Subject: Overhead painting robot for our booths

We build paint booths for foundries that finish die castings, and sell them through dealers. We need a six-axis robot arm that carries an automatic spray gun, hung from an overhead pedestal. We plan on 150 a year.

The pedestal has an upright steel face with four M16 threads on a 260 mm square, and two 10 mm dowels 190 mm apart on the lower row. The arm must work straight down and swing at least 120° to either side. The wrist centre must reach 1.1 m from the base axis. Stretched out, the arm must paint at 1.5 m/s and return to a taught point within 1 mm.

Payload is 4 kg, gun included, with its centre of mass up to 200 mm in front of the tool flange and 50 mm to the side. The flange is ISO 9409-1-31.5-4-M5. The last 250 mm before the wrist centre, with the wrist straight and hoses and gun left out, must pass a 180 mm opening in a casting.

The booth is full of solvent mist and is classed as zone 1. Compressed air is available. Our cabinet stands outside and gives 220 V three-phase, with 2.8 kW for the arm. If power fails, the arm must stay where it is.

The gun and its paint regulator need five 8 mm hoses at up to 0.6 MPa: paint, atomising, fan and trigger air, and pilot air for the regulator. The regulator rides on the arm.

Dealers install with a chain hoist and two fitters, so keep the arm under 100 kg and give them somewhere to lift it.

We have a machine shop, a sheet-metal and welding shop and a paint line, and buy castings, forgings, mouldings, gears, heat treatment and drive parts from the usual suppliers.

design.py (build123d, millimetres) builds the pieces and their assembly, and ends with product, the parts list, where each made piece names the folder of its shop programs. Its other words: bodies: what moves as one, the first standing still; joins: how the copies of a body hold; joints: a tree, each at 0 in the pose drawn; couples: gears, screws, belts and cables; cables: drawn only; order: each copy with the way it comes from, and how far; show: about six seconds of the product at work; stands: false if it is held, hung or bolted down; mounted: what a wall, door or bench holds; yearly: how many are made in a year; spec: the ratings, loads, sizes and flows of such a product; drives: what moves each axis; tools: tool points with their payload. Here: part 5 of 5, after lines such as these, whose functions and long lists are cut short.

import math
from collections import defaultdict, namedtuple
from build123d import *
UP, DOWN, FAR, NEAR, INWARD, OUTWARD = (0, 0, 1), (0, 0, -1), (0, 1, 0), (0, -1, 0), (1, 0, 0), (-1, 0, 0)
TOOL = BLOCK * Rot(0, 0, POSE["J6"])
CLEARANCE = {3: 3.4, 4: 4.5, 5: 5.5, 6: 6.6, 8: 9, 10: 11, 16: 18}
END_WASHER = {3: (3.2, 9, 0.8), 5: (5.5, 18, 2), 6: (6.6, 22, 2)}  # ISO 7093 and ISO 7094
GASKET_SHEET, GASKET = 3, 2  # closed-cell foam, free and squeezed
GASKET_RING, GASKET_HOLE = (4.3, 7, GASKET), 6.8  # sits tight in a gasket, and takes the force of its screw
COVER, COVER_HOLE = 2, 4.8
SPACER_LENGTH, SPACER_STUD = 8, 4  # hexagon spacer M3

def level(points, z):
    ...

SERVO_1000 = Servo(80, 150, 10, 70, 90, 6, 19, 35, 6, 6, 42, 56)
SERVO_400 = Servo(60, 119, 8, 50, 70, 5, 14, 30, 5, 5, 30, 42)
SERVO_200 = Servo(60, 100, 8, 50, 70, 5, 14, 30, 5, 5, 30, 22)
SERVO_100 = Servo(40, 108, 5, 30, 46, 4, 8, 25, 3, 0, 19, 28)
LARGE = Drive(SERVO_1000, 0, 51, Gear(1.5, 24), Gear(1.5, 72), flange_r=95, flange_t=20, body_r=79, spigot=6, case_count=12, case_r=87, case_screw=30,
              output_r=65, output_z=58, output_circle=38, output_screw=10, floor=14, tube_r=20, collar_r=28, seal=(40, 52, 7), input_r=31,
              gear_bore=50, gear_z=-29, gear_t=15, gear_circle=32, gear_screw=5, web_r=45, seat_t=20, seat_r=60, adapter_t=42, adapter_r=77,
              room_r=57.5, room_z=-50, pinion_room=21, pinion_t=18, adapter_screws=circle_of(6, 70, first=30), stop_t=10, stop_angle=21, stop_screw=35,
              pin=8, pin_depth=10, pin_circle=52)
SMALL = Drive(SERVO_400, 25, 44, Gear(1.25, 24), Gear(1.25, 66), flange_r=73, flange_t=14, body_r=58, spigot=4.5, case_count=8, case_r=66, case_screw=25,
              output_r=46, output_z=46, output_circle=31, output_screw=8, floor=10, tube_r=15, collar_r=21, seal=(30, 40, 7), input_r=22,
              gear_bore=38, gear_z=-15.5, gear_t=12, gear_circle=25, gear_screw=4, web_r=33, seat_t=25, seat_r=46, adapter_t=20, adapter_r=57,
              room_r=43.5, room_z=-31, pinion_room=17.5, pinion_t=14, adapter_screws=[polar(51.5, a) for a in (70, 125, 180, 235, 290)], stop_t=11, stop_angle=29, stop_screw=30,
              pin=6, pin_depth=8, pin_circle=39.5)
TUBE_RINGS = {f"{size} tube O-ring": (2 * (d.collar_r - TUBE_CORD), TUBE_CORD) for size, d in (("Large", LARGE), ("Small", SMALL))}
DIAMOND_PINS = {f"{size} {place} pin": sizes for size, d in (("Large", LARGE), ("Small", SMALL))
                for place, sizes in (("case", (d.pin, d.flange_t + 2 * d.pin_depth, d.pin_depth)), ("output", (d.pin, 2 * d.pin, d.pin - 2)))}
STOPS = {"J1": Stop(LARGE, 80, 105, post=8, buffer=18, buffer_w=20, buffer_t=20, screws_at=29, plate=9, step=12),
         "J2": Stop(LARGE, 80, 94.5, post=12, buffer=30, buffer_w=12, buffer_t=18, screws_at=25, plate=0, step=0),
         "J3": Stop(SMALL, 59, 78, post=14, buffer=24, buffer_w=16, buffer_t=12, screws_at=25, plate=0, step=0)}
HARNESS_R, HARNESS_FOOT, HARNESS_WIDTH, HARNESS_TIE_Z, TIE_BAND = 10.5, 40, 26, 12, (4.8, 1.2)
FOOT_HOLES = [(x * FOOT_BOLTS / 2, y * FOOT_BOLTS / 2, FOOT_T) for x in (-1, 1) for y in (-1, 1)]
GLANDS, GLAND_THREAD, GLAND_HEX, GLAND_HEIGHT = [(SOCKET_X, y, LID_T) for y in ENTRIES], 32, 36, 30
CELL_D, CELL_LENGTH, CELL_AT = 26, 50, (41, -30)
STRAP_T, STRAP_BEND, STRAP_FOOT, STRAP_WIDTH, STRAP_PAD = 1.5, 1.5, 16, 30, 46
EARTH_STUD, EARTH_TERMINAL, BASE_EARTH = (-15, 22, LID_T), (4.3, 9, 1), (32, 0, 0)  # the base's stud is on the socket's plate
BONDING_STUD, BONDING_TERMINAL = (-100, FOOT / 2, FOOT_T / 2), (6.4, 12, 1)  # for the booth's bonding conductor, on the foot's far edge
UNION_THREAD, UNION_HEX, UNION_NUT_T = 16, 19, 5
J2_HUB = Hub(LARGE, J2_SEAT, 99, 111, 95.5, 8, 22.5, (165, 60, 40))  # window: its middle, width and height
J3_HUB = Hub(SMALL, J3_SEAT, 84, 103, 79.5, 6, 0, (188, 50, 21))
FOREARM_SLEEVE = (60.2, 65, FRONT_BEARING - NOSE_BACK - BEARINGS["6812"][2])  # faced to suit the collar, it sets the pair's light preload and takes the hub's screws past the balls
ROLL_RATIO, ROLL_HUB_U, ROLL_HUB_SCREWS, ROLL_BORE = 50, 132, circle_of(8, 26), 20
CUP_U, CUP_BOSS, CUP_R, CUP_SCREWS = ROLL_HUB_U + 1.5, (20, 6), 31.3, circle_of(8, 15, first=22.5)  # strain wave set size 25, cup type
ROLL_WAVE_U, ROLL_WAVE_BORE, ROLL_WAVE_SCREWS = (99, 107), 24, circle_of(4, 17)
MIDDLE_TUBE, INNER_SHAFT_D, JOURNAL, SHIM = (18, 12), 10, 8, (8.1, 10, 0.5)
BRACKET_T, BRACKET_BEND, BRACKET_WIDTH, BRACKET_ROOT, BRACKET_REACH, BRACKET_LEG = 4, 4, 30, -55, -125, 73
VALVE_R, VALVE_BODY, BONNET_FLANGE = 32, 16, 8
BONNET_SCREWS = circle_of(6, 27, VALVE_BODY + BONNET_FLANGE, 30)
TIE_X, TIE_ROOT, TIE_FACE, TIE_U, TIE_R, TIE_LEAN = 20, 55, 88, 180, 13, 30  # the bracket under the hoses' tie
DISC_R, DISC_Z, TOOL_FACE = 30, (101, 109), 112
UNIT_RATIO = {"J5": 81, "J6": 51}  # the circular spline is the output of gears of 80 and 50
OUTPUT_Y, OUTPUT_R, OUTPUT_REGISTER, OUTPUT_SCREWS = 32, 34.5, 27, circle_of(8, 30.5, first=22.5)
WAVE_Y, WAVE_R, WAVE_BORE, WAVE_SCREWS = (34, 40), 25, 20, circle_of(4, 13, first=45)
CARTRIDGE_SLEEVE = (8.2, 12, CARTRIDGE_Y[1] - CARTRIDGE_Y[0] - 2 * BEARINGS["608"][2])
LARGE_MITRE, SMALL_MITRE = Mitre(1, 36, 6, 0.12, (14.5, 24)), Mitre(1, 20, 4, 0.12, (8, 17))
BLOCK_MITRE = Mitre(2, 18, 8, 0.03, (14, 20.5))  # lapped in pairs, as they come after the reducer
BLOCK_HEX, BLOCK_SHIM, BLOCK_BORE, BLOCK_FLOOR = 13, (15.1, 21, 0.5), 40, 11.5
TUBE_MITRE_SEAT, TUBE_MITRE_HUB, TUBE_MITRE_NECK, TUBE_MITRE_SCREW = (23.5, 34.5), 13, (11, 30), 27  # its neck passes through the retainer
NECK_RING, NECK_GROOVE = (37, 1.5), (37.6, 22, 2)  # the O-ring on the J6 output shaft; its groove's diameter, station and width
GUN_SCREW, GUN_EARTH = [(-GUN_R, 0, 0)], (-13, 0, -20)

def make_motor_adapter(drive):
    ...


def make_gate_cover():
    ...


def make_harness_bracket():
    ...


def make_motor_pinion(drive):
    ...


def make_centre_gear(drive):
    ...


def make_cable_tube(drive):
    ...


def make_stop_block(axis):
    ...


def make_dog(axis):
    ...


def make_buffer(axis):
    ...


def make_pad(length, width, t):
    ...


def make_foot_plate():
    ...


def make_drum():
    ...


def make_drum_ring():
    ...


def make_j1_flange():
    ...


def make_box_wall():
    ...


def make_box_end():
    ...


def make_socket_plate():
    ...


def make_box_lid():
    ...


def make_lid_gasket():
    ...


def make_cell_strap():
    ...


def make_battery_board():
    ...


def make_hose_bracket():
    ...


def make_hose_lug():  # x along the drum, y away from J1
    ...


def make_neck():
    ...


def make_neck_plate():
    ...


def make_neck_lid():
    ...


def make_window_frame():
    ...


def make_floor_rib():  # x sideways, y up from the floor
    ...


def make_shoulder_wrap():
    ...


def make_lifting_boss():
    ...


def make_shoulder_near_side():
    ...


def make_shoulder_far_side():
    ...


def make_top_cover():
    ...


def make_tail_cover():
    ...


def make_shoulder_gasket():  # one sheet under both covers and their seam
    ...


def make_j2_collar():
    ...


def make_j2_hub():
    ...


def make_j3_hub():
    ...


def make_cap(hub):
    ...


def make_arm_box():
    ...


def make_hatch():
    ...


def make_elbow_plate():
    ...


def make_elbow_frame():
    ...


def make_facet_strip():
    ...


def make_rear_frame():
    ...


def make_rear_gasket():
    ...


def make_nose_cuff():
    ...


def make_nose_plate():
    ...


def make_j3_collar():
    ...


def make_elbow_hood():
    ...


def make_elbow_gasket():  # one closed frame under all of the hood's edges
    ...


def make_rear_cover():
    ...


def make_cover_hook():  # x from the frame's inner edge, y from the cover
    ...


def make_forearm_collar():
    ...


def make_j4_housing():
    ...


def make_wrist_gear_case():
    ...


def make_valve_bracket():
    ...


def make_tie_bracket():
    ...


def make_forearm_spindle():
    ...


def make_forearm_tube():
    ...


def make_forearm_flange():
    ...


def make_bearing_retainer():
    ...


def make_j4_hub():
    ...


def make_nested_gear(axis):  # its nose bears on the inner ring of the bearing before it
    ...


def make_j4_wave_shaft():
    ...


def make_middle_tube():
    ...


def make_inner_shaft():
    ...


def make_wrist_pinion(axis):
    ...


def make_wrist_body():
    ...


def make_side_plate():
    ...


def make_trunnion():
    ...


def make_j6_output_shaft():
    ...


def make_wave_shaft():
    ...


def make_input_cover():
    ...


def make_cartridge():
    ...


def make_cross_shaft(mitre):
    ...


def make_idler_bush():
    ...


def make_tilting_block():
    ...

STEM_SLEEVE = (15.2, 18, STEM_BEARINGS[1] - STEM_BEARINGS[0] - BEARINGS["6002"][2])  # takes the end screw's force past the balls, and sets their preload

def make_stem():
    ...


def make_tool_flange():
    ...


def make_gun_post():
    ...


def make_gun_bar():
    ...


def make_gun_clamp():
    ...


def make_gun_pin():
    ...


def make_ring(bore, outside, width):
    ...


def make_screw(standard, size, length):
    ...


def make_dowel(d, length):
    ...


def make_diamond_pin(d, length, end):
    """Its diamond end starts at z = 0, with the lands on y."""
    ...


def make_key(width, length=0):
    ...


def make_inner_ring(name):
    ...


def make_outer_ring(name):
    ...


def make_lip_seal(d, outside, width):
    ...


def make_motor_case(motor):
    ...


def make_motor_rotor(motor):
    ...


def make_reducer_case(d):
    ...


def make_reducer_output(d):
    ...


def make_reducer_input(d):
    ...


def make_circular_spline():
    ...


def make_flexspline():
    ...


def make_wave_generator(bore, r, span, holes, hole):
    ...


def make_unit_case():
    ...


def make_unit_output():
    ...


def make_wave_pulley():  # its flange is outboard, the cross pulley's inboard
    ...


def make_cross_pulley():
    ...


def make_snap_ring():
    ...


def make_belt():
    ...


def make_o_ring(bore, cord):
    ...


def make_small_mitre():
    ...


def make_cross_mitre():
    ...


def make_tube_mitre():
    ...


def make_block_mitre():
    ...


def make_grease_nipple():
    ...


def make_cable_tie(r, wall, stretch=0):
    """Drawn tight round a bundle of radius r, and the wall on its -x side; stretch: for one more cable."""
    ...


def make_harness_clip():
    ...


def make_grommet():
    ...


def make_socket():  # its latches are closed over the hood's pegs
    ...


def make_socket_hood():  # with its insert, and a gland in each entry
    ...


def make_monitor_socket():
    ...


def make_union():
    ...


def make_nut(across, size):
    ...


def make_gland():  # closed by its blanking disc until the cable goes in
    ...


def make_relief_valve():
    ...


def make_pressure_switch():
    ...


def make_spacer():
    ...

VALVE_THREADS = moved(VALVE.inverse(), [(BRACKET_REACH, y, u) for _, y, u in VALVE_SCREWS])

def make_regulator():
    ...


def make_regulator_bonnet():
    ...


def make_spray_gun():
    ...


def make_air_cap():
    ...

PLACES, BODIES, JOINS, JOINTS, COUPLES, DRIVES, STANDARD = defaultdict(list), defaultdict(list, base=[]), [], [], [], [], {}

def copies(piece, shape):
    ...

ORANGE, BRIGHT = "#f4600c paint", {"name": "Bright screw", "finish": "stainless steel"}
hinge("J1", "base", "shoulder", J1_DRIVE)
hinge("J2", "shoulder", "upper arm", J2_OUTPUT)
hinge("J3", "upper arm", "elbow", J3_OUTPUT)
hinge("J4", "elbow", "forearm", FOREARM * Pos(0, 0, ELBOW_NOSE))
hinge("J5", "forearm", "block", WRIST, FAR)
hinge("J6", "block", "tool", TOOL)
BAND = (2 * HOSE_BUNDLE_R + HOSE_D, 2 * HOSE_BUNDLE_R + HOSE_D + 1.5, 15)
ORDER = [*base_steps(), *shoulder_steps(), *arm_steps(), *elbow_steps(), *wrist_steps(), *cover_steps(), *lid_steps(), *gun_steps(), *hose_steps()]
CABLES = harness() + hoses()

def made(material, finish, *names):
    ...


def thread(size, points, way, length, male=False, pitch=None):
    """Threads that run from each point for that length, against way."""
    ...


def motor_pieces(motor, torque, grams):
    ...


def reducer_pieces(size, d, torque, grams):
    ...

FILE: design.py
def unit_pieces(axis, torque):
    unit = {"bought": f"strain wave unit size 20, flat, {UNIT_RATIO[axis] - 1}:1, {torque} N m, with cross roller bearing", "material": "alloy steel 42CrMo4"}
    return {f"{axis} unit case": {**unit, "grams": 300}, f"{axis} unit output": {**unit, "grams": 160, "threads": thread(3, level(OUTPUT_SCREWS, OUTPUT_Y), DOWN, 8)},
            f"{axis} wave generator": {**unit, "grams": 60, "threads": thread(3, level(WAVE_SCREWS, WAVE_Y[1]), UP, WAVE_Y[1] - WAVE_Y[0])}}


def mitre_piece(gear, bore):  # a gear maker's stock teeth, with hub and bore finished to order
    return {"bought": f"mitre gear module {gear.module}, {gear.teeth} teeth, {bore}, case-hardened", "material": "case-hardening steel 16MnCr5"}


PLATE, SHEET, GEAR_STEEL = "aluminium 6061-T6", "aluminium 5052-H32", "case-hardening steel 16MnCr5"
ORIGIN = [(0, 0, 0)]
PIECES = {
    **made(PLATE, ORANGE, "Foot plate", "Drum ring", "J1 flange", "Neck plate", "J2 collar", "J2 hub", "J3 hub", "Arm box", "Nose plate", "J3 collar", "Forearm collar", "Forearm spindle", "Forearm tube", "Forearm flange",
           "Lifting boss"),
    **made(SHEET, ORANGE, "Drum", "Box wall", "Box end", "Socket plate", "Box lid", "Hose bracket", "Hose lug", "Neck", "Neck lid", "Shoulder wrap", "Shoulder near side", "Shoulder far side", "Window frame", "Floor rib",
           "Top cover", "Tail cover", "Hatch", "Elbow plate", "Elbow frame", "Facet strip", "Rear frame", "Nose cuff", "Elbow hood", "Rear cover", "Cover hook"),
    **made(PLATE, "black paint", "J2 cap", "J3 cap", "Wrist body", "Side plate"),
    **made(PLATE, "aluminium", "Large motor adapter", "Small motor adapter", "Gate cover", "J4 housing", "Wrist gear case", "Input cover", "Cartridge", "Tilting block", "Stem", "Gun bar", "Gun clamp"),
    **made("aluminium 7075-T6", "aluminium", "Gun post"),
    **made(SHEET, "aluminium", "Cell strap", "Tie bracket", "Harness bracket"),
    **made("structural steel S355", "zinc steel", "Valve bracket", "Bearing retainer"),
    **made(GEAR_STEEL, "steel", "Large pinion", "Small pinion", "Large centre gear", "Small centre gear", "J4 pinion", "J5 pinion", "J6 pinion", "J4 gear", "J5 gear", "J6 gear"),
    **made("steel C45", "steel", "Large cable tube", "Small cable tube", "J4 hub", "J4 wave shaft", "Middle tube", "Inner shaft", "J5 cross shaft", "J6 cross shaft", "Wave shaft", "Idler bush", "Stem sleeve", "Forearm sleeve"),
    **made("steel C45", "blackened steel", *[f"{axis} {piece}" for axis in STOPS for piece in ("stop block", "dog")], "Trunnion", "J6 output shaft", "Tool flange"),
    **made("stainless steel 304", "stainless steel", "Gun pin"),
    **made("foam", "black rubber", "Lid gasket", "Shoulder gasket", "Elbow gasket", "Rear gasket", "Cell pad"),  # closed-cell polyethylene, which bears paint thinners
    **made("TPU", "#d9b44a plastic", *[f"{axis} buffer" for axis in STOPS]),  # 95 Shore A
    **made("FR4", "green plastic", "Battery board"),
    **motor_pieces(SERVO_1000, 3.18, 3300), **motor_pieces(SERVO_400, 1.27, 1600), **motor_pieces(SERVO_200, 0.64, 1200), **motor_pieces(SERVO_100, 0.32, 600),
    **reducer_pieces("Large", LARGE, 490, 8500), **reducer_pieces("Small", SMALL, 160, 4300),
    **{f"J4 {part}": {"bought": f"strain wave gear set size 25, cup, {ROLL_RATIO}:1, 51 N m", "material": "alloy steel 42CrMo4", "grams": grams}
       for part, grams in (("circular spline", 190), ("flexspline", 80), ("wave generator", 130))},
    **unit_pieces("J5", 24), **unit_pieces("J6", 17),
    "Small mitre gear": mitre_piece(SMALL_MITRE, "D bore 8"), "Cross mitre gear": mitre_piece(LARGE_MITRE, "D bore 8"), "Block mitre gear": mitre_piece(BLOCK_MITRE, f"hexagon bore {BLOCK_HEX}, lapped"),
    "Tube mitre gear": {**mitre_piece(LARGE_MITRE, "bore 17 with keyway"), "threads": thread(4, [(-TUBE_MITRE_HUB, 0, TUBE_MITRE_SCREW)], OUTWARD, 4.5)},
    "Wave pulley": {"bought": "timing pulley HTD 3M, 20 teeth, D bore 8", "material": "aluminium 7075-T6"},
    "Cross pulley": {"bought": "timing pulley HTD 3M, 40 teeth, D bore 8", "material": "aluminium 7075-T6"},
    "Snap ring": {"bought": "snap ring SB 16 for a bore, without lugs", "material": "spring steel", "flexible": True},
    "Belt": {"bought": "timing belt HTD 252-3M-6", "material": "rubber", "finish": "black rubber"},
    **{name: {"bought": "locating pin {} x {} with a diamond end of {}, hardened".format(*sizes), "material": "bearing steel 100Cr6"} for name, sizes in DIAMOND_PINS.items()},
    "Shim": {"bought": "shim ring 8 x 10 x 0.5", "material": "spring steel"},
    "Bearing spacer": {"bought": "spacer sleeve {} x {} x {}".format(*CARTRIDGE_SLEEVE), "material": "steel C45"},
    "Mitre shim": {"bought": "shim ring DIN 988 15 x 21 x 0.5", "material": "spring steel"},
    "O-ring": {"bought": "ORING {}x{}".format(*NECK_RING), "material": "rubber FKM", "finish": "black rubber"},
    **{name: {"bought": "ORING {}x{}".format(*sizes), "material": "rubber FKM", "finish": "black rubber"} for name, sizes in TUBE_RINGS.items()},
    "Grease nipple": {"bought": "grease nipple DIN 71412 A M6x1", "material": "free-cutting steel 11SMnPb30", "finish": "zinc steel", "threads": thread(6, ORIGIN, UP, 6, True)},
    "Gasket ring": {"bought": "spacer ring {} x {} x {}".format(*GASKET_RING), "material": "stainless steel 304"},
    **{name: {"bought": f"cable tie {length} x {TIE_BAND[0]}", "material": "PA6", "finish": finish}
       for name, length, finish in (("Harness tie", 160, "black plastic"), ("Long harness tie", 200, "black plastic"), ("Hose tie", 250, "white plastic"), ("Bundle tie", 160, "white plastic"))},
    "Tape band": {"bought": "self-fusing tape band, 15 wide", "material": "rubber", "finish": "dark grey rubber"},
    "Harness clip": {"bought": "bonded cable clip for a bundle of 22", "material": "PA6", "finish": "black plastic"},
    "Edge grommet": {"bought": "edge grommet strip for a window of 50 x 21", "material": "rubber NBR", "finish": "black rubber"},
    "Gland": {"bought": "cable gland M32x1.5, Ex e, IP66", "material": "brass C360", "finish": "nickel", "threads": thread(GLAND_THREAD, ORIGIN, UP, 12, True, 1.5)},
    "Gland nut": {"bought": "lock nut M32x1.5", "material": "brass C360", "finish": "nickel", "threads": thread(GLAND_THREAD, ORIGIN, DOWN, UNION_NUT_T, False, 1.5)},
    **{name: {"bought": "heavy-duty connector size 24B, 108 contacts 10 A 250 V, panel housing and high hood with two M32 glands", "material": "aluminium A380", "finish": "grey paint", "grams": grams}
       for name, grams in (("Socket", 330), ("Socket hood", 450))},
    "Monitor socket": {"bought": "M12 panel socket, 4 poles, light blue for intrinsically safe circuits, thread M16x1.5, IP67", "material": "brass C360", "finish": "#5aa5dc plastic", "grams": 20,
                       "threads": thread(UNION_THREAD, ORIGIN, UP, 12, True, 1.5)},

    "Monitor nut": {"bought": "lock nut M16x1.5", "material": "brass C360", "finish": "nickel", "threads": thread(UNION_THREAD, ORIGIN, DOWN, UNION_NUT_T, False, 1.5)},
    "Spacer": {"bought": "hexagon spacer M3 x 8, male and female", "material": "brass C360", "threads": thread(3, ORIGIN, UP, SPACER_STUD, True) + thread(3, [(0, 0, SPACER_LENGTH)], UP, 6)},
    "Cell": {"bought": "lithium thionyl chloride cell ER26500 3.6 V 8.5 Ah with lead and plug", "material": "stainless steel 304", "finish": "#3a4fa0 plastic", "grams": 53},
    "Union": {"bought": "push-in bulkhead union M16x1 for 8 mm hose", "material": "stainless steel 316", "threads": thread(UNION_THREAD, ORIGIN, UP, 18, True, 1)},
    "Union nut": {"bought": "lock nut M16x1", "material": "stainless steel 316", "threads": thread(UNION_THREAD, ORIGIN, DOWN, UNION_NUT_T, False, 1)},
    "Relief valve": {"bought": "purge relief valve M16x1, opens at 300 Pa, with spark arrester and flow switch 60 l/min", "material": "stainless steel 316", "threads": thread(UNION_THREAD, ORIGIN, UP, 12, True, 1)},
    "Pressure switch": {"bought": "differential pressure switch 50 Pa, 24 V 0.1 A", "material": "PBT-GF30", "finish": "grey plastic", "grams": 40, "threads": thread(UNION_THREAD, ORIGIN, UP, 12, True, 1)},
    "Regulator": {"bought": "air-piloted paint pressure regulator 0.6 MPa", "material": "stainless steel 304", "grams": 420,
                  "threads": thread(4, level(BONNET_SCREWS, VALVE_BODY), UP, 10) + thread(5, VALVE_THREADS, DOWN, 12)},
    "Regulator bonnet": {"bought": "air-piloted paint pressure regulator 0.6 MPa", "material": "aluminium A380", "finish": "black paint", "grams": 130},
    "Spray gun": {"bought": "automatic air spray gun, nozzle 1.2, 0.6 MPa", "material": "stainless steel 304", "finish": "#b4a88c paint", "grams": 390,
                  "threads": thread(5, GUN_SCREW, OUTWARD, 10) + thread(4, [GUN_EARTH], OUTWARD, 6)},
    "Air cap": {"bought": "automatic air spray gun, nozzle 1.2, 0.6 MPa", "material": "brass C360", "finish": "brass", "grams": 70},
    "Cap screw bright M4x30": {"bought": "ISO4762 M4x30", "finish": "stainless steel"},
    "Earth stud": {"bought": "ISO4762 M4x5", "finish": "zinc steel"},
    "Earth terminal": {"bought": "toothed ring terminal M4 for 2.5 mm2", "material": "brass C260", "finish": "tin"},
    "Bonding stud": {"bought": "ISO4762 M6x10", "finish": "zinc steel"},
    "Bonding terminal": {"bought": "toothed ring terminal M6 for 6 mm2", "material": "brass C260", "finish": "tin"},
    "Foot washer": {"bought": "ISO7089 M16", "finish": "zinc steel"},
    "Foot bolt": {"bought": "ISO4762 M16x50", "finish": "zinc steel"},
    **STANDARD,
}

if __name__ == "__main__":
    assembly = Compound(children=[
        *copies("Foot plate", make_foot_plate()),  # Foot plate
        *copies("Drum", make_drum()),  # Drum
        *copies("Drum ring", make_drum_ring()),  # Drum ring
        *copies("Box wall", make_box_wall()),  # Box wall
        *copies("Box end", make_box_end()),  # Box end
        *copies("Socket plate", make_socket_plate()),  # Socket plate
        *copies("Hose lug", make_hose_lug()),  # Hose lug
        *copies("J1 flange", make_j1_flange()),  # J1 flange
        *copies("Large motor adapter", make_motor_adapter(LARGE)),  # Large motor adapter
        *copies("Large pinion", make_motor_pinion(LARGE)),  # Large pinion
        *copies("Gate cover", make_gate_cover()),  # Gate cover
        *copies("Grease nipple", make_grease_nipple()),  # Grease nipple
        *copies("Harness bracket", make_harness_bracket()),  # Harness bracket
        *copies("Motor 1 kW", make_motor_case(SERVO_1000)),  # Motor 1 kW
        *copies("Rotor 1 kW", make_motor_rotor(SERVO_1000)),  # Rotor 1 kW
        *copies("Large reducer case", make_reducer_case(LARGE)),  # Large reducer case
        *copies("Large reducer output", make_reducer_output(LARGE)),  # Large reducer output
        *copies("Large reducer input", make_reducer_input(LARGE)),  # Large reducer input
        *copies("Large centre gear", make_centre_gear(LARGE)),  # Large centre gear
        *copies("Large cable tube", make_cable_tube(LARGE)),  # Large cable tube
        *copies("Large tube O-ring", make_o_ring(*TUBE_RINGS["Large tube O-ring"])),  # Large tube O-ring
        *copies("Large case pin", make_diamond_pin(*DIAMOND_PINS["Large case pin"])),  # Large case pin
        *copies("Large output pin", make_diamond_pin(*DIAMOND_PINS["Large output pin"])),  # Large output pin
        *copies("Small case pin", make_diamond_pin(*DIAMOND_PINS["Small case pin"])),  # Small case pin
        *copies("Small output pin", make_diamond_pin(*DIAMOND_PINS["Small output pin"])),  # Small output pin
        *copies("J1 stop block", make_stop_block("J1")),  # J1 stop block
        *copies("J1 dog", make_dog("J1")),  # J1 dog
        *copies("J1 buffer", make_buffer("J1")),  # J1 buffer
        *copies("J2 stop block", make_stop_block("J2")),  # J2 stop block
        *copies("J2 dog", make_dog("J2")),  # J2 dog
        *copies("J2 buffer", make_buffer("J2")),  # J2 buffer
        *copies("J3 stop block", make_stop_block("J3")),  # J3 stop block
        *copies("J3 dog", make_dog("J3")),  # J3 dog
        *copies("J3 buffer", make_buffer("J3")),  # J3 buffer
        *copies("Neck", make_neck()),  # Neck
        *copies("Neck plate", make_neck_plate()),  # Neck plate
        *copies("Neck lid", make_neck_lid()),  # Neck lid
        *copies("Shoulder wrap", make_shoulder_wrap()),  # Shoulder wrap
        *copies("Lifting boss", make_lifting_boss()),  # Lifting boss
        *copies("Window frame", make_window_frame()),  # Window frame
        *copies("Floor rib", make_floor_rib()),  # Floor rib
        *copies("Shoulder near side", make_shoulder_near_side()),  # Shoulder near side
        *copies("Shoulder far side", make_shoulder_far_side()),  # Shoulder far side
        *copies("J2 collar", make_j2_collar()),  # J2 collar
        *copies("Arm box", make_arm_box()),  # Arm box
        *copies("J2 hub", make_j2_hub()),  # J2 hub
        *copies("J3 hub", make_j3_hub()),  # J3 hub
        *copies("Edge grommet", make_grommet()),  # Edge grommet
        *copies("Harness clip", make_harness_clip()),  # Harness clip
        *copies("Earth terminal", make_ring(*EARTH_TERMINAL)),  # Earth terminal
        *copies("Earth stud", make_screw("ISO4762", 4, 5)),  # Earth stud
        *copies("Elbow plate", make_elbow_plate()),  # Elbow plate
        *copies("Elbow frame", make_elbow_frame()),  # Elbow frame
        *copies("Facet strip", make_facet_strip()),  # Facet strip
        *copies("Rear frame", make_rear_frame()),  # Rear frame
        *copies("Nose plate", make_nose_plate()),  # Nose plate
        *copies("Nose cuff", make_nose_cuff()),  # Nose cuff
        *copies("J3 collar", make_j3_collar()),  # J3 collar
        *copies("Small motor adapter", make_motor_adapter(SMALL)),  # Small motor adapter
        *copies("Small pinion", make_motor_pinion(SMALL)),  # Small pinion
        *copies("Motor 400 W", make_motor_case(SERVO_400)),  # Motor 400 W
        *copies("Rotor 400 W", make_motor_rotor(SERVO_400)),  # Rotor 400 W
        *copies("Small reducer case", make_reducer_case(SMALL)),  # Small reducer case
        *copies("Small reducer output", make_reducer_output(SMALL)),  # Small reducer output
        *copies("Small reducer input", make_reducer_input(SMALL)),  # Small reducer input
        *copies("Small centre gear", make_centre_gear(SMALL)),  # Small centre gear
        *copies("Small cable tube", make_cable_tube(SMALL)),  # Small cable tube
        *copies("Small tube O-ring", make_o_ring(*TUBE_RINGS["Small tube O-ring"])),  # Small tube O-ring
        *copies("Forearm collar", make_forearm_collar()),  # Forearm collar
        *copies("Forearm tube", make_forearm_tube()),  # Forearm tube
        *copies("Forearm flange", make_forearm_flange()),  # Forearm flange
        *copies("Bearing retainer", make_bearing_retainer()),  # Bearing retainer
        *copies("Forearm spindle", make_forearm_spindle()),  # Forearm spindle
        *copies("Forearm sleeve", make_ring(*FOREARM_SLEEVE)),  # Forearm sleeve
        *copies("J4 hub", make_j4_hub()),  # J4 hub
        *copies("J4 housing", make_j4_housing()),  # J4 housing
        *copies("J4 flexspline", make_flexspline()),  # J4 flexspline
        *copies("J4 circular spline", make_circular_spline()),  # J4 circular spline
        *copies("J4 wave generator", make_wave_generator(ROLL_WAVE_BORE, CUP_R - 0.65, ROLL_WAVE_U, ROLL_WAVE_SCREWS, CLEARANCE[3])),  # J4 wave generator
        *copies("J4 wave shaft", make_j4_wave_shaft()),  # J4 wave shaft
        *copies("J4 gear", make_nested_gear("J4")),  # J4 gear
        *copies("J5 gear", make_nested_gear("J5")),  # J5 gear
        *copies("J6 gear", make_nested_gear("J6")),  # J6 gear
        *copies("J4 pinion", make_wrist_pinion("J4")),  # J4 pinion
        *copies("J5 pinion", make_wrist_pinion("J5")),  # J5 pinion
        *copies("J6 pinion", make_wrist_pinion("J6")),  # J6 pinion
        *copies("Middle tube", make_middle_tube()),  # Middle tube
        *copies("Inner shaft", make_inner_shaft()),  # Inner shaft
        *copies("Wrist gear case", make_wrist_gear_case()),  # Wrist gear case
        *copies("Tube mitre gear", make_tube_mitre()),  # Tube mitre gear
        *copies("Small mitre gear", make_small_mitre()),  # Small mitre gear
        *copies("Motor 200 W", make_motor_case(SERVO_200)),  # Motor 200 W
        *copies("Rotor 200 W", make_motor_rotor(SERVO_200)),  # Rotor 200 W
        *copies("Shim", make_ring(*SHIM)),  # Shim
        *copies("Motor 100 W", make_motor_case(SERVO_100)),  # Motor 100 W
        *copies("Rotor 100 W", make_motor_rotor(SERVO_100)),  # Rotor 100 W
        *copies("Wrist body", make_wrist_body()),  # Wrist body
        *copies("Tilting block", make_tilting_block()),  # Tilting block
        *copies("Stem", make_stem()),  # Stem
        *copies("Tool flange", make_tool_flange()),  # Tool flange
        *copies("Trunnion", make_trunnion()),  # Trunnion
        *copies("J6 output shaft", make_j6_output_shaft()),  # J6 output shaft
        *copies("O-ring", make_o_ring(*NECK_RING)),  # O-ring
        *copies("Block mitre gear", make_block_mitre()),  # Block mitre gear
        *copies("Mitre shim", make_ring(*BLOCK_SHIM)),  # Mitre shim
        *copies("J5 unit case", make_unit_case()),  # J5 unit case
        *copies("J5 unit output", make_unit_output()),  # J5 unit output
        *copies("J5 wave generator", make_wave_generator(WAVE_BORE, WAVE_R, WAVE_Y, WAVE_SCREWS, 3)),  # J5 wave generator
        *copies("J6 unit case", make_unit_case()),  # J6 unit case
        *copies("J6 unit output", make_unit_output()),  # J6 unit output
        *copies("J6 wave generator", make_wave_generator(WAVE_BORE, WAVE_R, WAVE_Y, WAVE_SCREWS, 3)),  # J6 wave generator
        *copies("Wave shaft", make_wave_shaft()),  # Wave shaft
        *copies("Input cover", make_input_cover()),  # Input cover
        *copies("Snap ring", make_snap_ring()),  # Snap ring
        *copies("Wave pulley", make_wave_pulley()),  # Wave pulley
        *copies("Cross pulley", make_cross_pulley()),  # Cross pulley
        *copies("Belt", make_belt()),  # Belt
        *copies("Idler bush", make_idler_bush()),  # Idler bush
        *copies("Cartridge", make_cartridge()),  # Cartridge
        *copies("Bearing spacer", make_ring(*CARTRIDGE_SLEEVE)),  # Bearing spacer
        *copies("J5 cross shaft", make_cross_shaft(LARGE_MITRE)),  # J5 cross shaft
        *copies("J6 cross shaft", make_cross_shaft(SMALL_MITRE)),  # J6 cross shaft
        *copies("Cross mitre gear", make_cross_mitre()),  # Cross mitre gear
        *copies("Stem sleeve", make_ring(*STEM_SLEEVE)),  # Stem sleeve
        *copies("Side plate", make_side_plate()),  # Side plate
        *copies("Long harness tie", make_cable_tie(HARNESS_R, COVER, 6)),  # Long harness tie
        *copies("Harness tie", make_cable_tie(HARNESS_R, COVER)),  # Harness tie
        *copies("Shoulder gasket", make_shoulder_gasket()),  # Shoulder gasket
        *copies("Gasket ring", make_ring(*GASKET_RING)),  # Gasket ring
        *copies("Top cover", make_top_cover()),  # Top cover
        *copies("Tail cover", make_tail_cover()),  # Tail cover
        *copies("J2 cap", make_cap(J2_HUB)),  # J2 cap
        *copies("Cap screw bright M4x30", make_screw("ISO4762", 4, 30)),  # Cap screw bright M4x30
        *copies("J3 cap", make_cap(J3_HUB)),  # J3 cap
        *copies("Hatch", make_hatch()),  # Hatch
        *copies("Rear cover", make_rear_cover()),  # Rear cover
        *copies("Cover hook", make_cover_hook()),  # Cover hook
        *copies("Rear gasket", make_rear_gasket()),  # Rear gasket
        *copies("Elbow gasket", make_elbow_gasket()),  # Elbow gasket
        *copies("Elbow hood", make_elbow_hood()),  # Elbow hood
        *copies("Cell", make_dowel(CELL_D, CELL_LENGTH)),  # Cell
        *copies("Cell strap", make_cell_strap()),  # Cell strap
        *copies("Cell pad", make_pad(STRAP_PAD, STRAP_WIDTH, GASKET_SHEET)),  # Cell pad
        *copies("Box lid", make_box_lid()),  # Box lid
        *copies("Socket", make_socket()),  # Socket
        *copies("Socket hood", make_socket_hood()),  # Socket hood
        *copies("Monitor socket", make_monitor_socket()),  # Monitor socket
        *copies("Monitor nut", make_nut(UNION_HEX, UNION_THREAD)),  # Monitor nut
        *copies("Spacer", make_spacer()),  # Spacer
        *copies("Battery board", make_battery_board()),  # Battery board
        *copies("Union", make_union()),  # Union
        *copies("Union nut", make_nut(UNION_HEX, UNION_THREAD)),  # Union nut
        *copies("Gland", make_gland()),  # Gland
        *copies("Gland nut", make_nut(GLAND_HEX, GLAND_THREAD)),  # Gland nut
        *copies("Relief valve", make_relief_valve()),  # Relief valve
        *copies("Pressure switch", make_pressure_switch()),  # Pressure switch
        *copies("Lid gasket", make_lid_gasket()),  # Lid gasket
        *copies("Hose bracket", make_hose_bracket()),  # Hose bracket
        *copies("Bonding terminal", make_ring(*BONDING_TERMINAL)),  # Bonding terminal
        *copies("Bonding stud", make_screw("ISO4762", 6, 10)),  # Bonding stud
        *copies("Foot washer", make_ring(17, 30, 3)),  # Foot washer
        *copies("Foot bolt", make_screw("ISO4762", 16, 50)),  # Foot bolt
        *copies("Regulator", make_regulator()),  # Regulator
        *copies("Regulator bonnet", make_regulator_bonnet()),  # Regulator bonnet
        *copies("Valve bracket", make_valve_bracket()),  # Valve bracket
        *copies("Tie bracket", make_tie_bracket()),  # Tie bracket
        *copies("Hose tie", make_cable_tie(TIE_R, BRACKET_T)),  # Hose tie
        *copies("Bundle tie", make_cable_tie(BAND[0] / 2, 0)),  # Bundle tie
        *copies("Tape band", make_ring(*BAND)),  # Tape band
        *copies("Gun post", make_gun_post()),  # Gun post
        *copies("Gun bar", make_gun_bar()),  # Gun bar
        *copies("Gun clamp", make_gun_clamp()),  # Gun clamp
        *copies("Gun pin", make_gun_pin()),  # Gun pin
        *copies("Spray gun", make_spray_gun()),  # Spray gun
        *copies("Air cap", make_air_cap()),  # Air cap
        *copies("Bright screw M3x6 with thread lock", make_screw("ISO7380", 3, 6)),  # Bright screw M3x6 with thread lock
        *copies("Bright screw M3x16 with thread lock", make_screw("ISO7380", 3, 16)),  # Bright screw M3x16 with thread lock
        *copies("Bright screw M4x16", make_screw("ISO4762", 4, 16)),  # Bright screw M4x16
        *copies("Bright screw M5x20", make_screw("ISO4762", 5, 20)),  # Bright screw M5x20
        *copies("Button screw M3x25 with thread lock", make_screw("ISO7380", 3, 25)),  # Button screw M3x25 with thread lock
        *copies("Cap screw M3x6", make_screw("ISO4762", 3, 6)),  # Cap screw M3x6
        *copies("Cap screw M3x10", make_screw("ISO4762", 3, 10)),  # Cap screw M3x10
        *copies("Cap screw M3x12", make_screw("ISO4762", 3, 12)),  # Cap screw M3x12
        *copies("Cap screw M4x6", make_screw("ISO4762", 4, 6)),  # Cap screw M4x6
        *copies("Cap screw M4x8", make_screw("ISO4762", 4, 8)),  # Cap screw M4x8
        *copies("Cap screw M4x12", make_screw("ISO4762", 4, 12)),  # Cap screw M4x12
        *copies("Cap screw M4x16", make_screw("ISO4762", 4, 16)),  # Cap screw M4x16
        *copies("Cap screw M4x30", make_screw("ISO4762", 4, 30)),  # Cap screw M4x30
        *copies("Cap screw M5x12", make_screw("ISO4762", 5, 12)),  # Cap screw M5x12
        *copies("Cap screw M5x16", make_screw("ISO4762", 5, 16)),  # Cap screw M5x16
        *copies("Cap screw M5x20", make_screw("ISO4762", 5, 20)),  # Cap screw M5x20
        *copies("Cap screw M5x30", make_screw("ISO4762", 5, 30)),  # Cap screw M5x30
        *copies("Cap screw M5x60", make_screw("ISO4762", 5, 60)),  # Cap screw M5x60
        *copies("Cap screw M6x20", make_screw("ISO4762", 6, 20)),  # Cap screw M6x20
        *copies("Cap screw M6x25", make_screw("ISO4762", 6, 25)),  # Cap screw M6x25
        *copies("Cap screw M6x30", make_screw("ISO4762", 6, 30)),  # Cap screw M6x30
        *copies("Cap screw M6x35", make_screw("ISO4762", 6, 35)),  # Cap screw M6x35
        *copies("Cap screw M8x20", make_screw("ISO4762", 8, 20)),  # Cap screw M8x20
        *copies("Cap screw M10x25", make_screw("ISO4762", 10, 25)),  # Cap screw M10x25
        *copies("Countersunk screw M3x8", make_screw("ISO10642", 3, 8)),  # Countersunk screw M3x8
        *copies("Countersunk screw M3x12", make_screw("ISO10642", 3, 12)),  # Countersunk screw M3x12
        *copies("Countersunk screw M3x16", make_screw("ISO10642", 3, 16)),  # Countersunk screw M3x16
        *copies("Countersunk screw M4x10", make_screw("ISO10642", 4, 10)),  # Countersunk screw M4x10
        *copies("Countersunk screw M4x16", make_screw("ISO10642", 4, 16)),  # Countersunk screw M4x16
        *copies("Countersunk screw M6x20", make_screw("ISO10642", 6, 20)),  # Countersunk screw M6x20
        *copies("Cover screw M4x6 with thread lock", make_screw("ISO7380", 4, 6)),  # Cover screw M4x6 with thread lock
        *copies("Cover screw M4x8 with thread lock", make_screw("ISO7380", 4, 8)),  # Cover screw M4x8 with thread lock
        *copies("Cover screw M4x10 with thread lock", make_screw("ISO7380", 4, 10)),  # Cover screw M4x10 with thread lock
        *copies("Cover screw M4x16 with thread lock", make_screw("ISO7380", 4, 16)),  # Cover screw M4x16 with thread lock
        *copies("Dowel 4x12", make_dowel(4, 12)),  # Dowel 4x12
        *copies("Dowel 5x10", make_dowel(5, 10)),  # Dowel 5x10
        *copies("Dowel 6x16", make_dowel(6, 16)),  # Dowel 6x16
        *copies("Dowel 8x20", make_dowel(8, 20)),  # Dowel 8x20
        *copies("End screw M3x6 with thread lock", make_screw("ISO7380", 3, 6)),  # End screw M3x6 with thread lock
        *copies("End screw M5x8 with thread lock", make_screw("ISO7380", 5, 8)),  # End screw M5x8 with thread lock
        *copies("End screw M5x12 with thread lock", make_screw("ISO7380", 5, 12)),  # End screw M5x12 with thread lock
        *copies("End screw M6x16 with thread lock", make_screw("ISO7380", 6, 16)),  # End screw M6x16 with thread lock
        *copies("End washer M3", make_ring(*END_WASHER[3])),  # End washer M3
        *copies("End washer M5", make_ring(*END_WASHER[5])),  # End washer M5
        *copies("End washer M6", make_ring(*END_WASHER[6])),  # End washer M6
        *copies("Flange screw M6x20", make_screw("ISO10642", 6, 20)),  # Flange screw M6x20
        *copies("Inner ring 608", make_inner_ring("608")),  # Inner ring 608
        *copies("Inner ring 688", make_inner_ring("688")),  # Inner ring 688
        *copies("Inner ring 6002", make_inner_ring("6002")),  # Inner ring 6002
        *copies("Inner ring 6801", make_inner_ring("6801")),  # Inner ring 6801
        *copies("Inner ring 6802", make_inner_ring("6802")),  # Inner ring 6802
        *copies("Inner ring 6803", make_inner_ring("6803")),  # Inner ring 6803
        *copies("Inner ring 6805", make_inner_ring("6805")),  # Inner ring 6805
        *copies("Inner ring 6812", make_inner_ring("6812")),  # Inner ring 6812
        *copies("Key 2x6", make_key(2)),  # Key 2x6
        *copies("Key 2x12", make_key(2, 12)),  # Key 2x12
        *copies("Key 3x12", make_key(3)),  # Key 3x12
        *copies("Key 5x20", make_key(5)),  # Key 5x20
        *copies("Key 6x25", make_key(6)),  # Key 6x25
        *copies("Lip seal 17x24x5", make_lip_seal(17, 24, 5)),  # Lip seal 17x24x5
        *copies("Lip seal 30x40x7", make_lip_seal(30, 40, 7)),  # Lip seal 30x40x7
        *copies("Lip seal 40x52x7", make_lip_seal(40, 52, 7)),  # Lip seal 40x52x7
        *copies("Lip seal 65x80x8", make_lip_seal(65, 80, 8)),  # Lip seal 65x80x8
        *copies("Lip seal 70x78x5", make_lip_seal(70, 78, 5)),  # Lip seal 70x78x5
        *copies("Outer ring 608", make_outer_ring("608")),  # Outer ring 608
        *copies("Outer ring 688", make_outer_ring("688")),  # Outer ring 688
        *copies("Outer ring 6002", make_outer_ring("6002")),  # Outer ring 6002
        *copies("Outer ring 6801", make_outer_ring("6801")),  # Outer ring 6801
        *copies("Outer ring 6802", make_outer_ring("6802")),  # Outer ring 6802
        *copies("Outer ring 6803", make_outer_ring("6803")),  # Outer ring 6803
        *copies("Outer ring 6805", make_outer_ring("6805")),  # Outer ring 6805
        *copies("Outer ring 6812", make_outer_ring("6812")),  # Outer ring 6812
        *copies("Ring screw M8x25", make_screw("ISO4762", 8, 25)),  # Ring screw M8x25
        *copies("Set screw M3x3", make_screw("ISO4026", 3, 3)),  # Set screw M3x3
        *copies("Set screw M3x5", make_screw("ISO4026", 3, 5)),  # Set screw M3x5
        *copies("Set screw M4x3", make_screw("ISO4026", 4, 3)),  # Set screw M4x3
        *copies("Set screw M4x5", make_screw("ISO4026", 4, 5)),  # Set screw M4x5
        *copies("Set screw M4x6", make_screw("ISO4026", 4, 6)),  # Set screw M4x6
        *copies("Set screw M5x6", make_screw("ISO4026", 5, 6)),  # Set screw M5x6
        *copies("Set screw M5x10", make_screw("ISO4026", 5, 10)),  # Set screw M5x10
        *copies("Set screw M6x8", make_screw("ISO4026", 6, 8)),  # Set screw M6x8
    ])

product = {
    "name": "Overhead six-axis spray-painting robot",
    "yearly": 150,
    "pieces": PIECES,
    "bodies": dict(BODIES),
    "joins": JOINS,
    "joints": JOINTS,
    "couples": COUPLES,
    "drives": DRIVES,
    "tools": [{"on": "Tool flange-1", "at": tuple((TOOL * Pos(0, 0, TOOL_FACE)).position), "payload_kg": 4}],
    # The mains breaker, amplifiers, supplies, safety relay, purge controller and the valves for gun and purge air stand in the control cabinet outside the booth;
    #   its power and signal cables come in through the two Glands to the Socket hood, and feed the arm through the Socket (10 A, 250 V a contact), inside the purged box.
    #   The two intrinsically safe circuits have a light blue cable of their own to the Monitor socket, which no other plug fits, 150 mm from the Socket's contacts.
    # Rails: 220 V three-phase from one amplifier a motor (J1, J2: 5.5 A rated, 16.5 A peak on two contacts a phase; J3: 2.8 and 8.4 A; J4: 1.6 and 4.8 A; J5, J6: 1.1 and 3.3 A);
    #   24 V 2.2 A for the six brakes, from the amplifiers' brake outputs; 5 V 0.6 A for the six encoders, from the amplifiers' encoder ports;
    #   3.6 V 0.6 mA for the encoders' turn counters, from the two Cells through the Battery board's fuses and limiting resistors;
    #   8 V 8 mA from intrinsically safe barriers through the Pressure switch and through the Relief valve's flow switch.
    # Cables 1 to 4 reach J3, J4, J5 and J6, cables 5 and 6 J1 and J2. Each is a braided sleeve in which single cores lie loose, so that it twists freely: three phases and earth
    #   (0.5 mm2, 1.4 across; 0.75 mm2 for J1 and J2), the brake's pair (1.1 across), and one screened encoder cable (3.8 across) for data, 5 V and 3.6 V.
    # Cable 7 is the purge air's tube: it ends open in the elbow, and the air flows back through the links to the Relief valve.
    # Cable 8 joins the Battery board to the Socket; 9 the Pressure switch and 10 the flow switch to the Monitor socket; 11 to 14 are the Cells' leads.
    # Cables 15 to 19 (2.5 mm2) run from the Socket's earth contact to studs on lid, base, shoulder, upper arm and elbow; the Bonding stud on the foot takes the booth's 6 mm2 conductor.
    # Cables 7, 8 and 15 have 200 mm more in the box than is drawn, so that the lid slides off far enough to unplug them
    # Cables 20 to 25 are hoses: atomising, fan and trigger air to the gun, paint to the Regulator and on to the gun, and the Regulator's pilot air.
    # Cable 26 bonds forearm and wrist to the elbow, and 27 the gun and its mount; the block is bonded through J5's preloaded cross rollers. Every stud sits on bare metal.
    # The purge controller frees the contactor once 60 l/min has left the Relief valve for 5 minutes (five times the arm's 55 l), and keeps it in while 50 Pa stands.
    # It lies in series with the stop buttons on cabinet and pendant: any one drops the amplifiers' contactor, the brakes' 24 V and the encoders' 5 V.
    "cables": CABLES,
    "order": ORDER,
    "show": [{"move": {"J1": -50, "J2": 12, "J3": -22, "J4": -35, "J5": -15}, "seconds": 1.4},
             {"move": {"J1": 5, "J2": 20, "J3": -35, "J4": 20, "J5": 25, "J6": 90}, "seconds": 1.4},
             {"move": {"J1": -55, "J2": -10, "J3": -5, "J4": -60, "J5": 80, "J6": -90}, "seconds": 1.8},
             {"move": {"J1": 0, "J2": 0, "J3": 0, "J4": 0, "J5": 0, "J6": 0}, "seconds": 1.4}],
    "stands": False,
    "mounted": ["Foot plate-1", *[f"Foot bolt-{k + 1}" for k in range(len(FOOT_HOLES))]],
    "spec": {"grams": 80000,
             "volts": 220, "watts": 2800,
             "mates": [["Tool flange-1", "PCD 31.5"], ["Foot plate-1", "holes 260"]]},
}
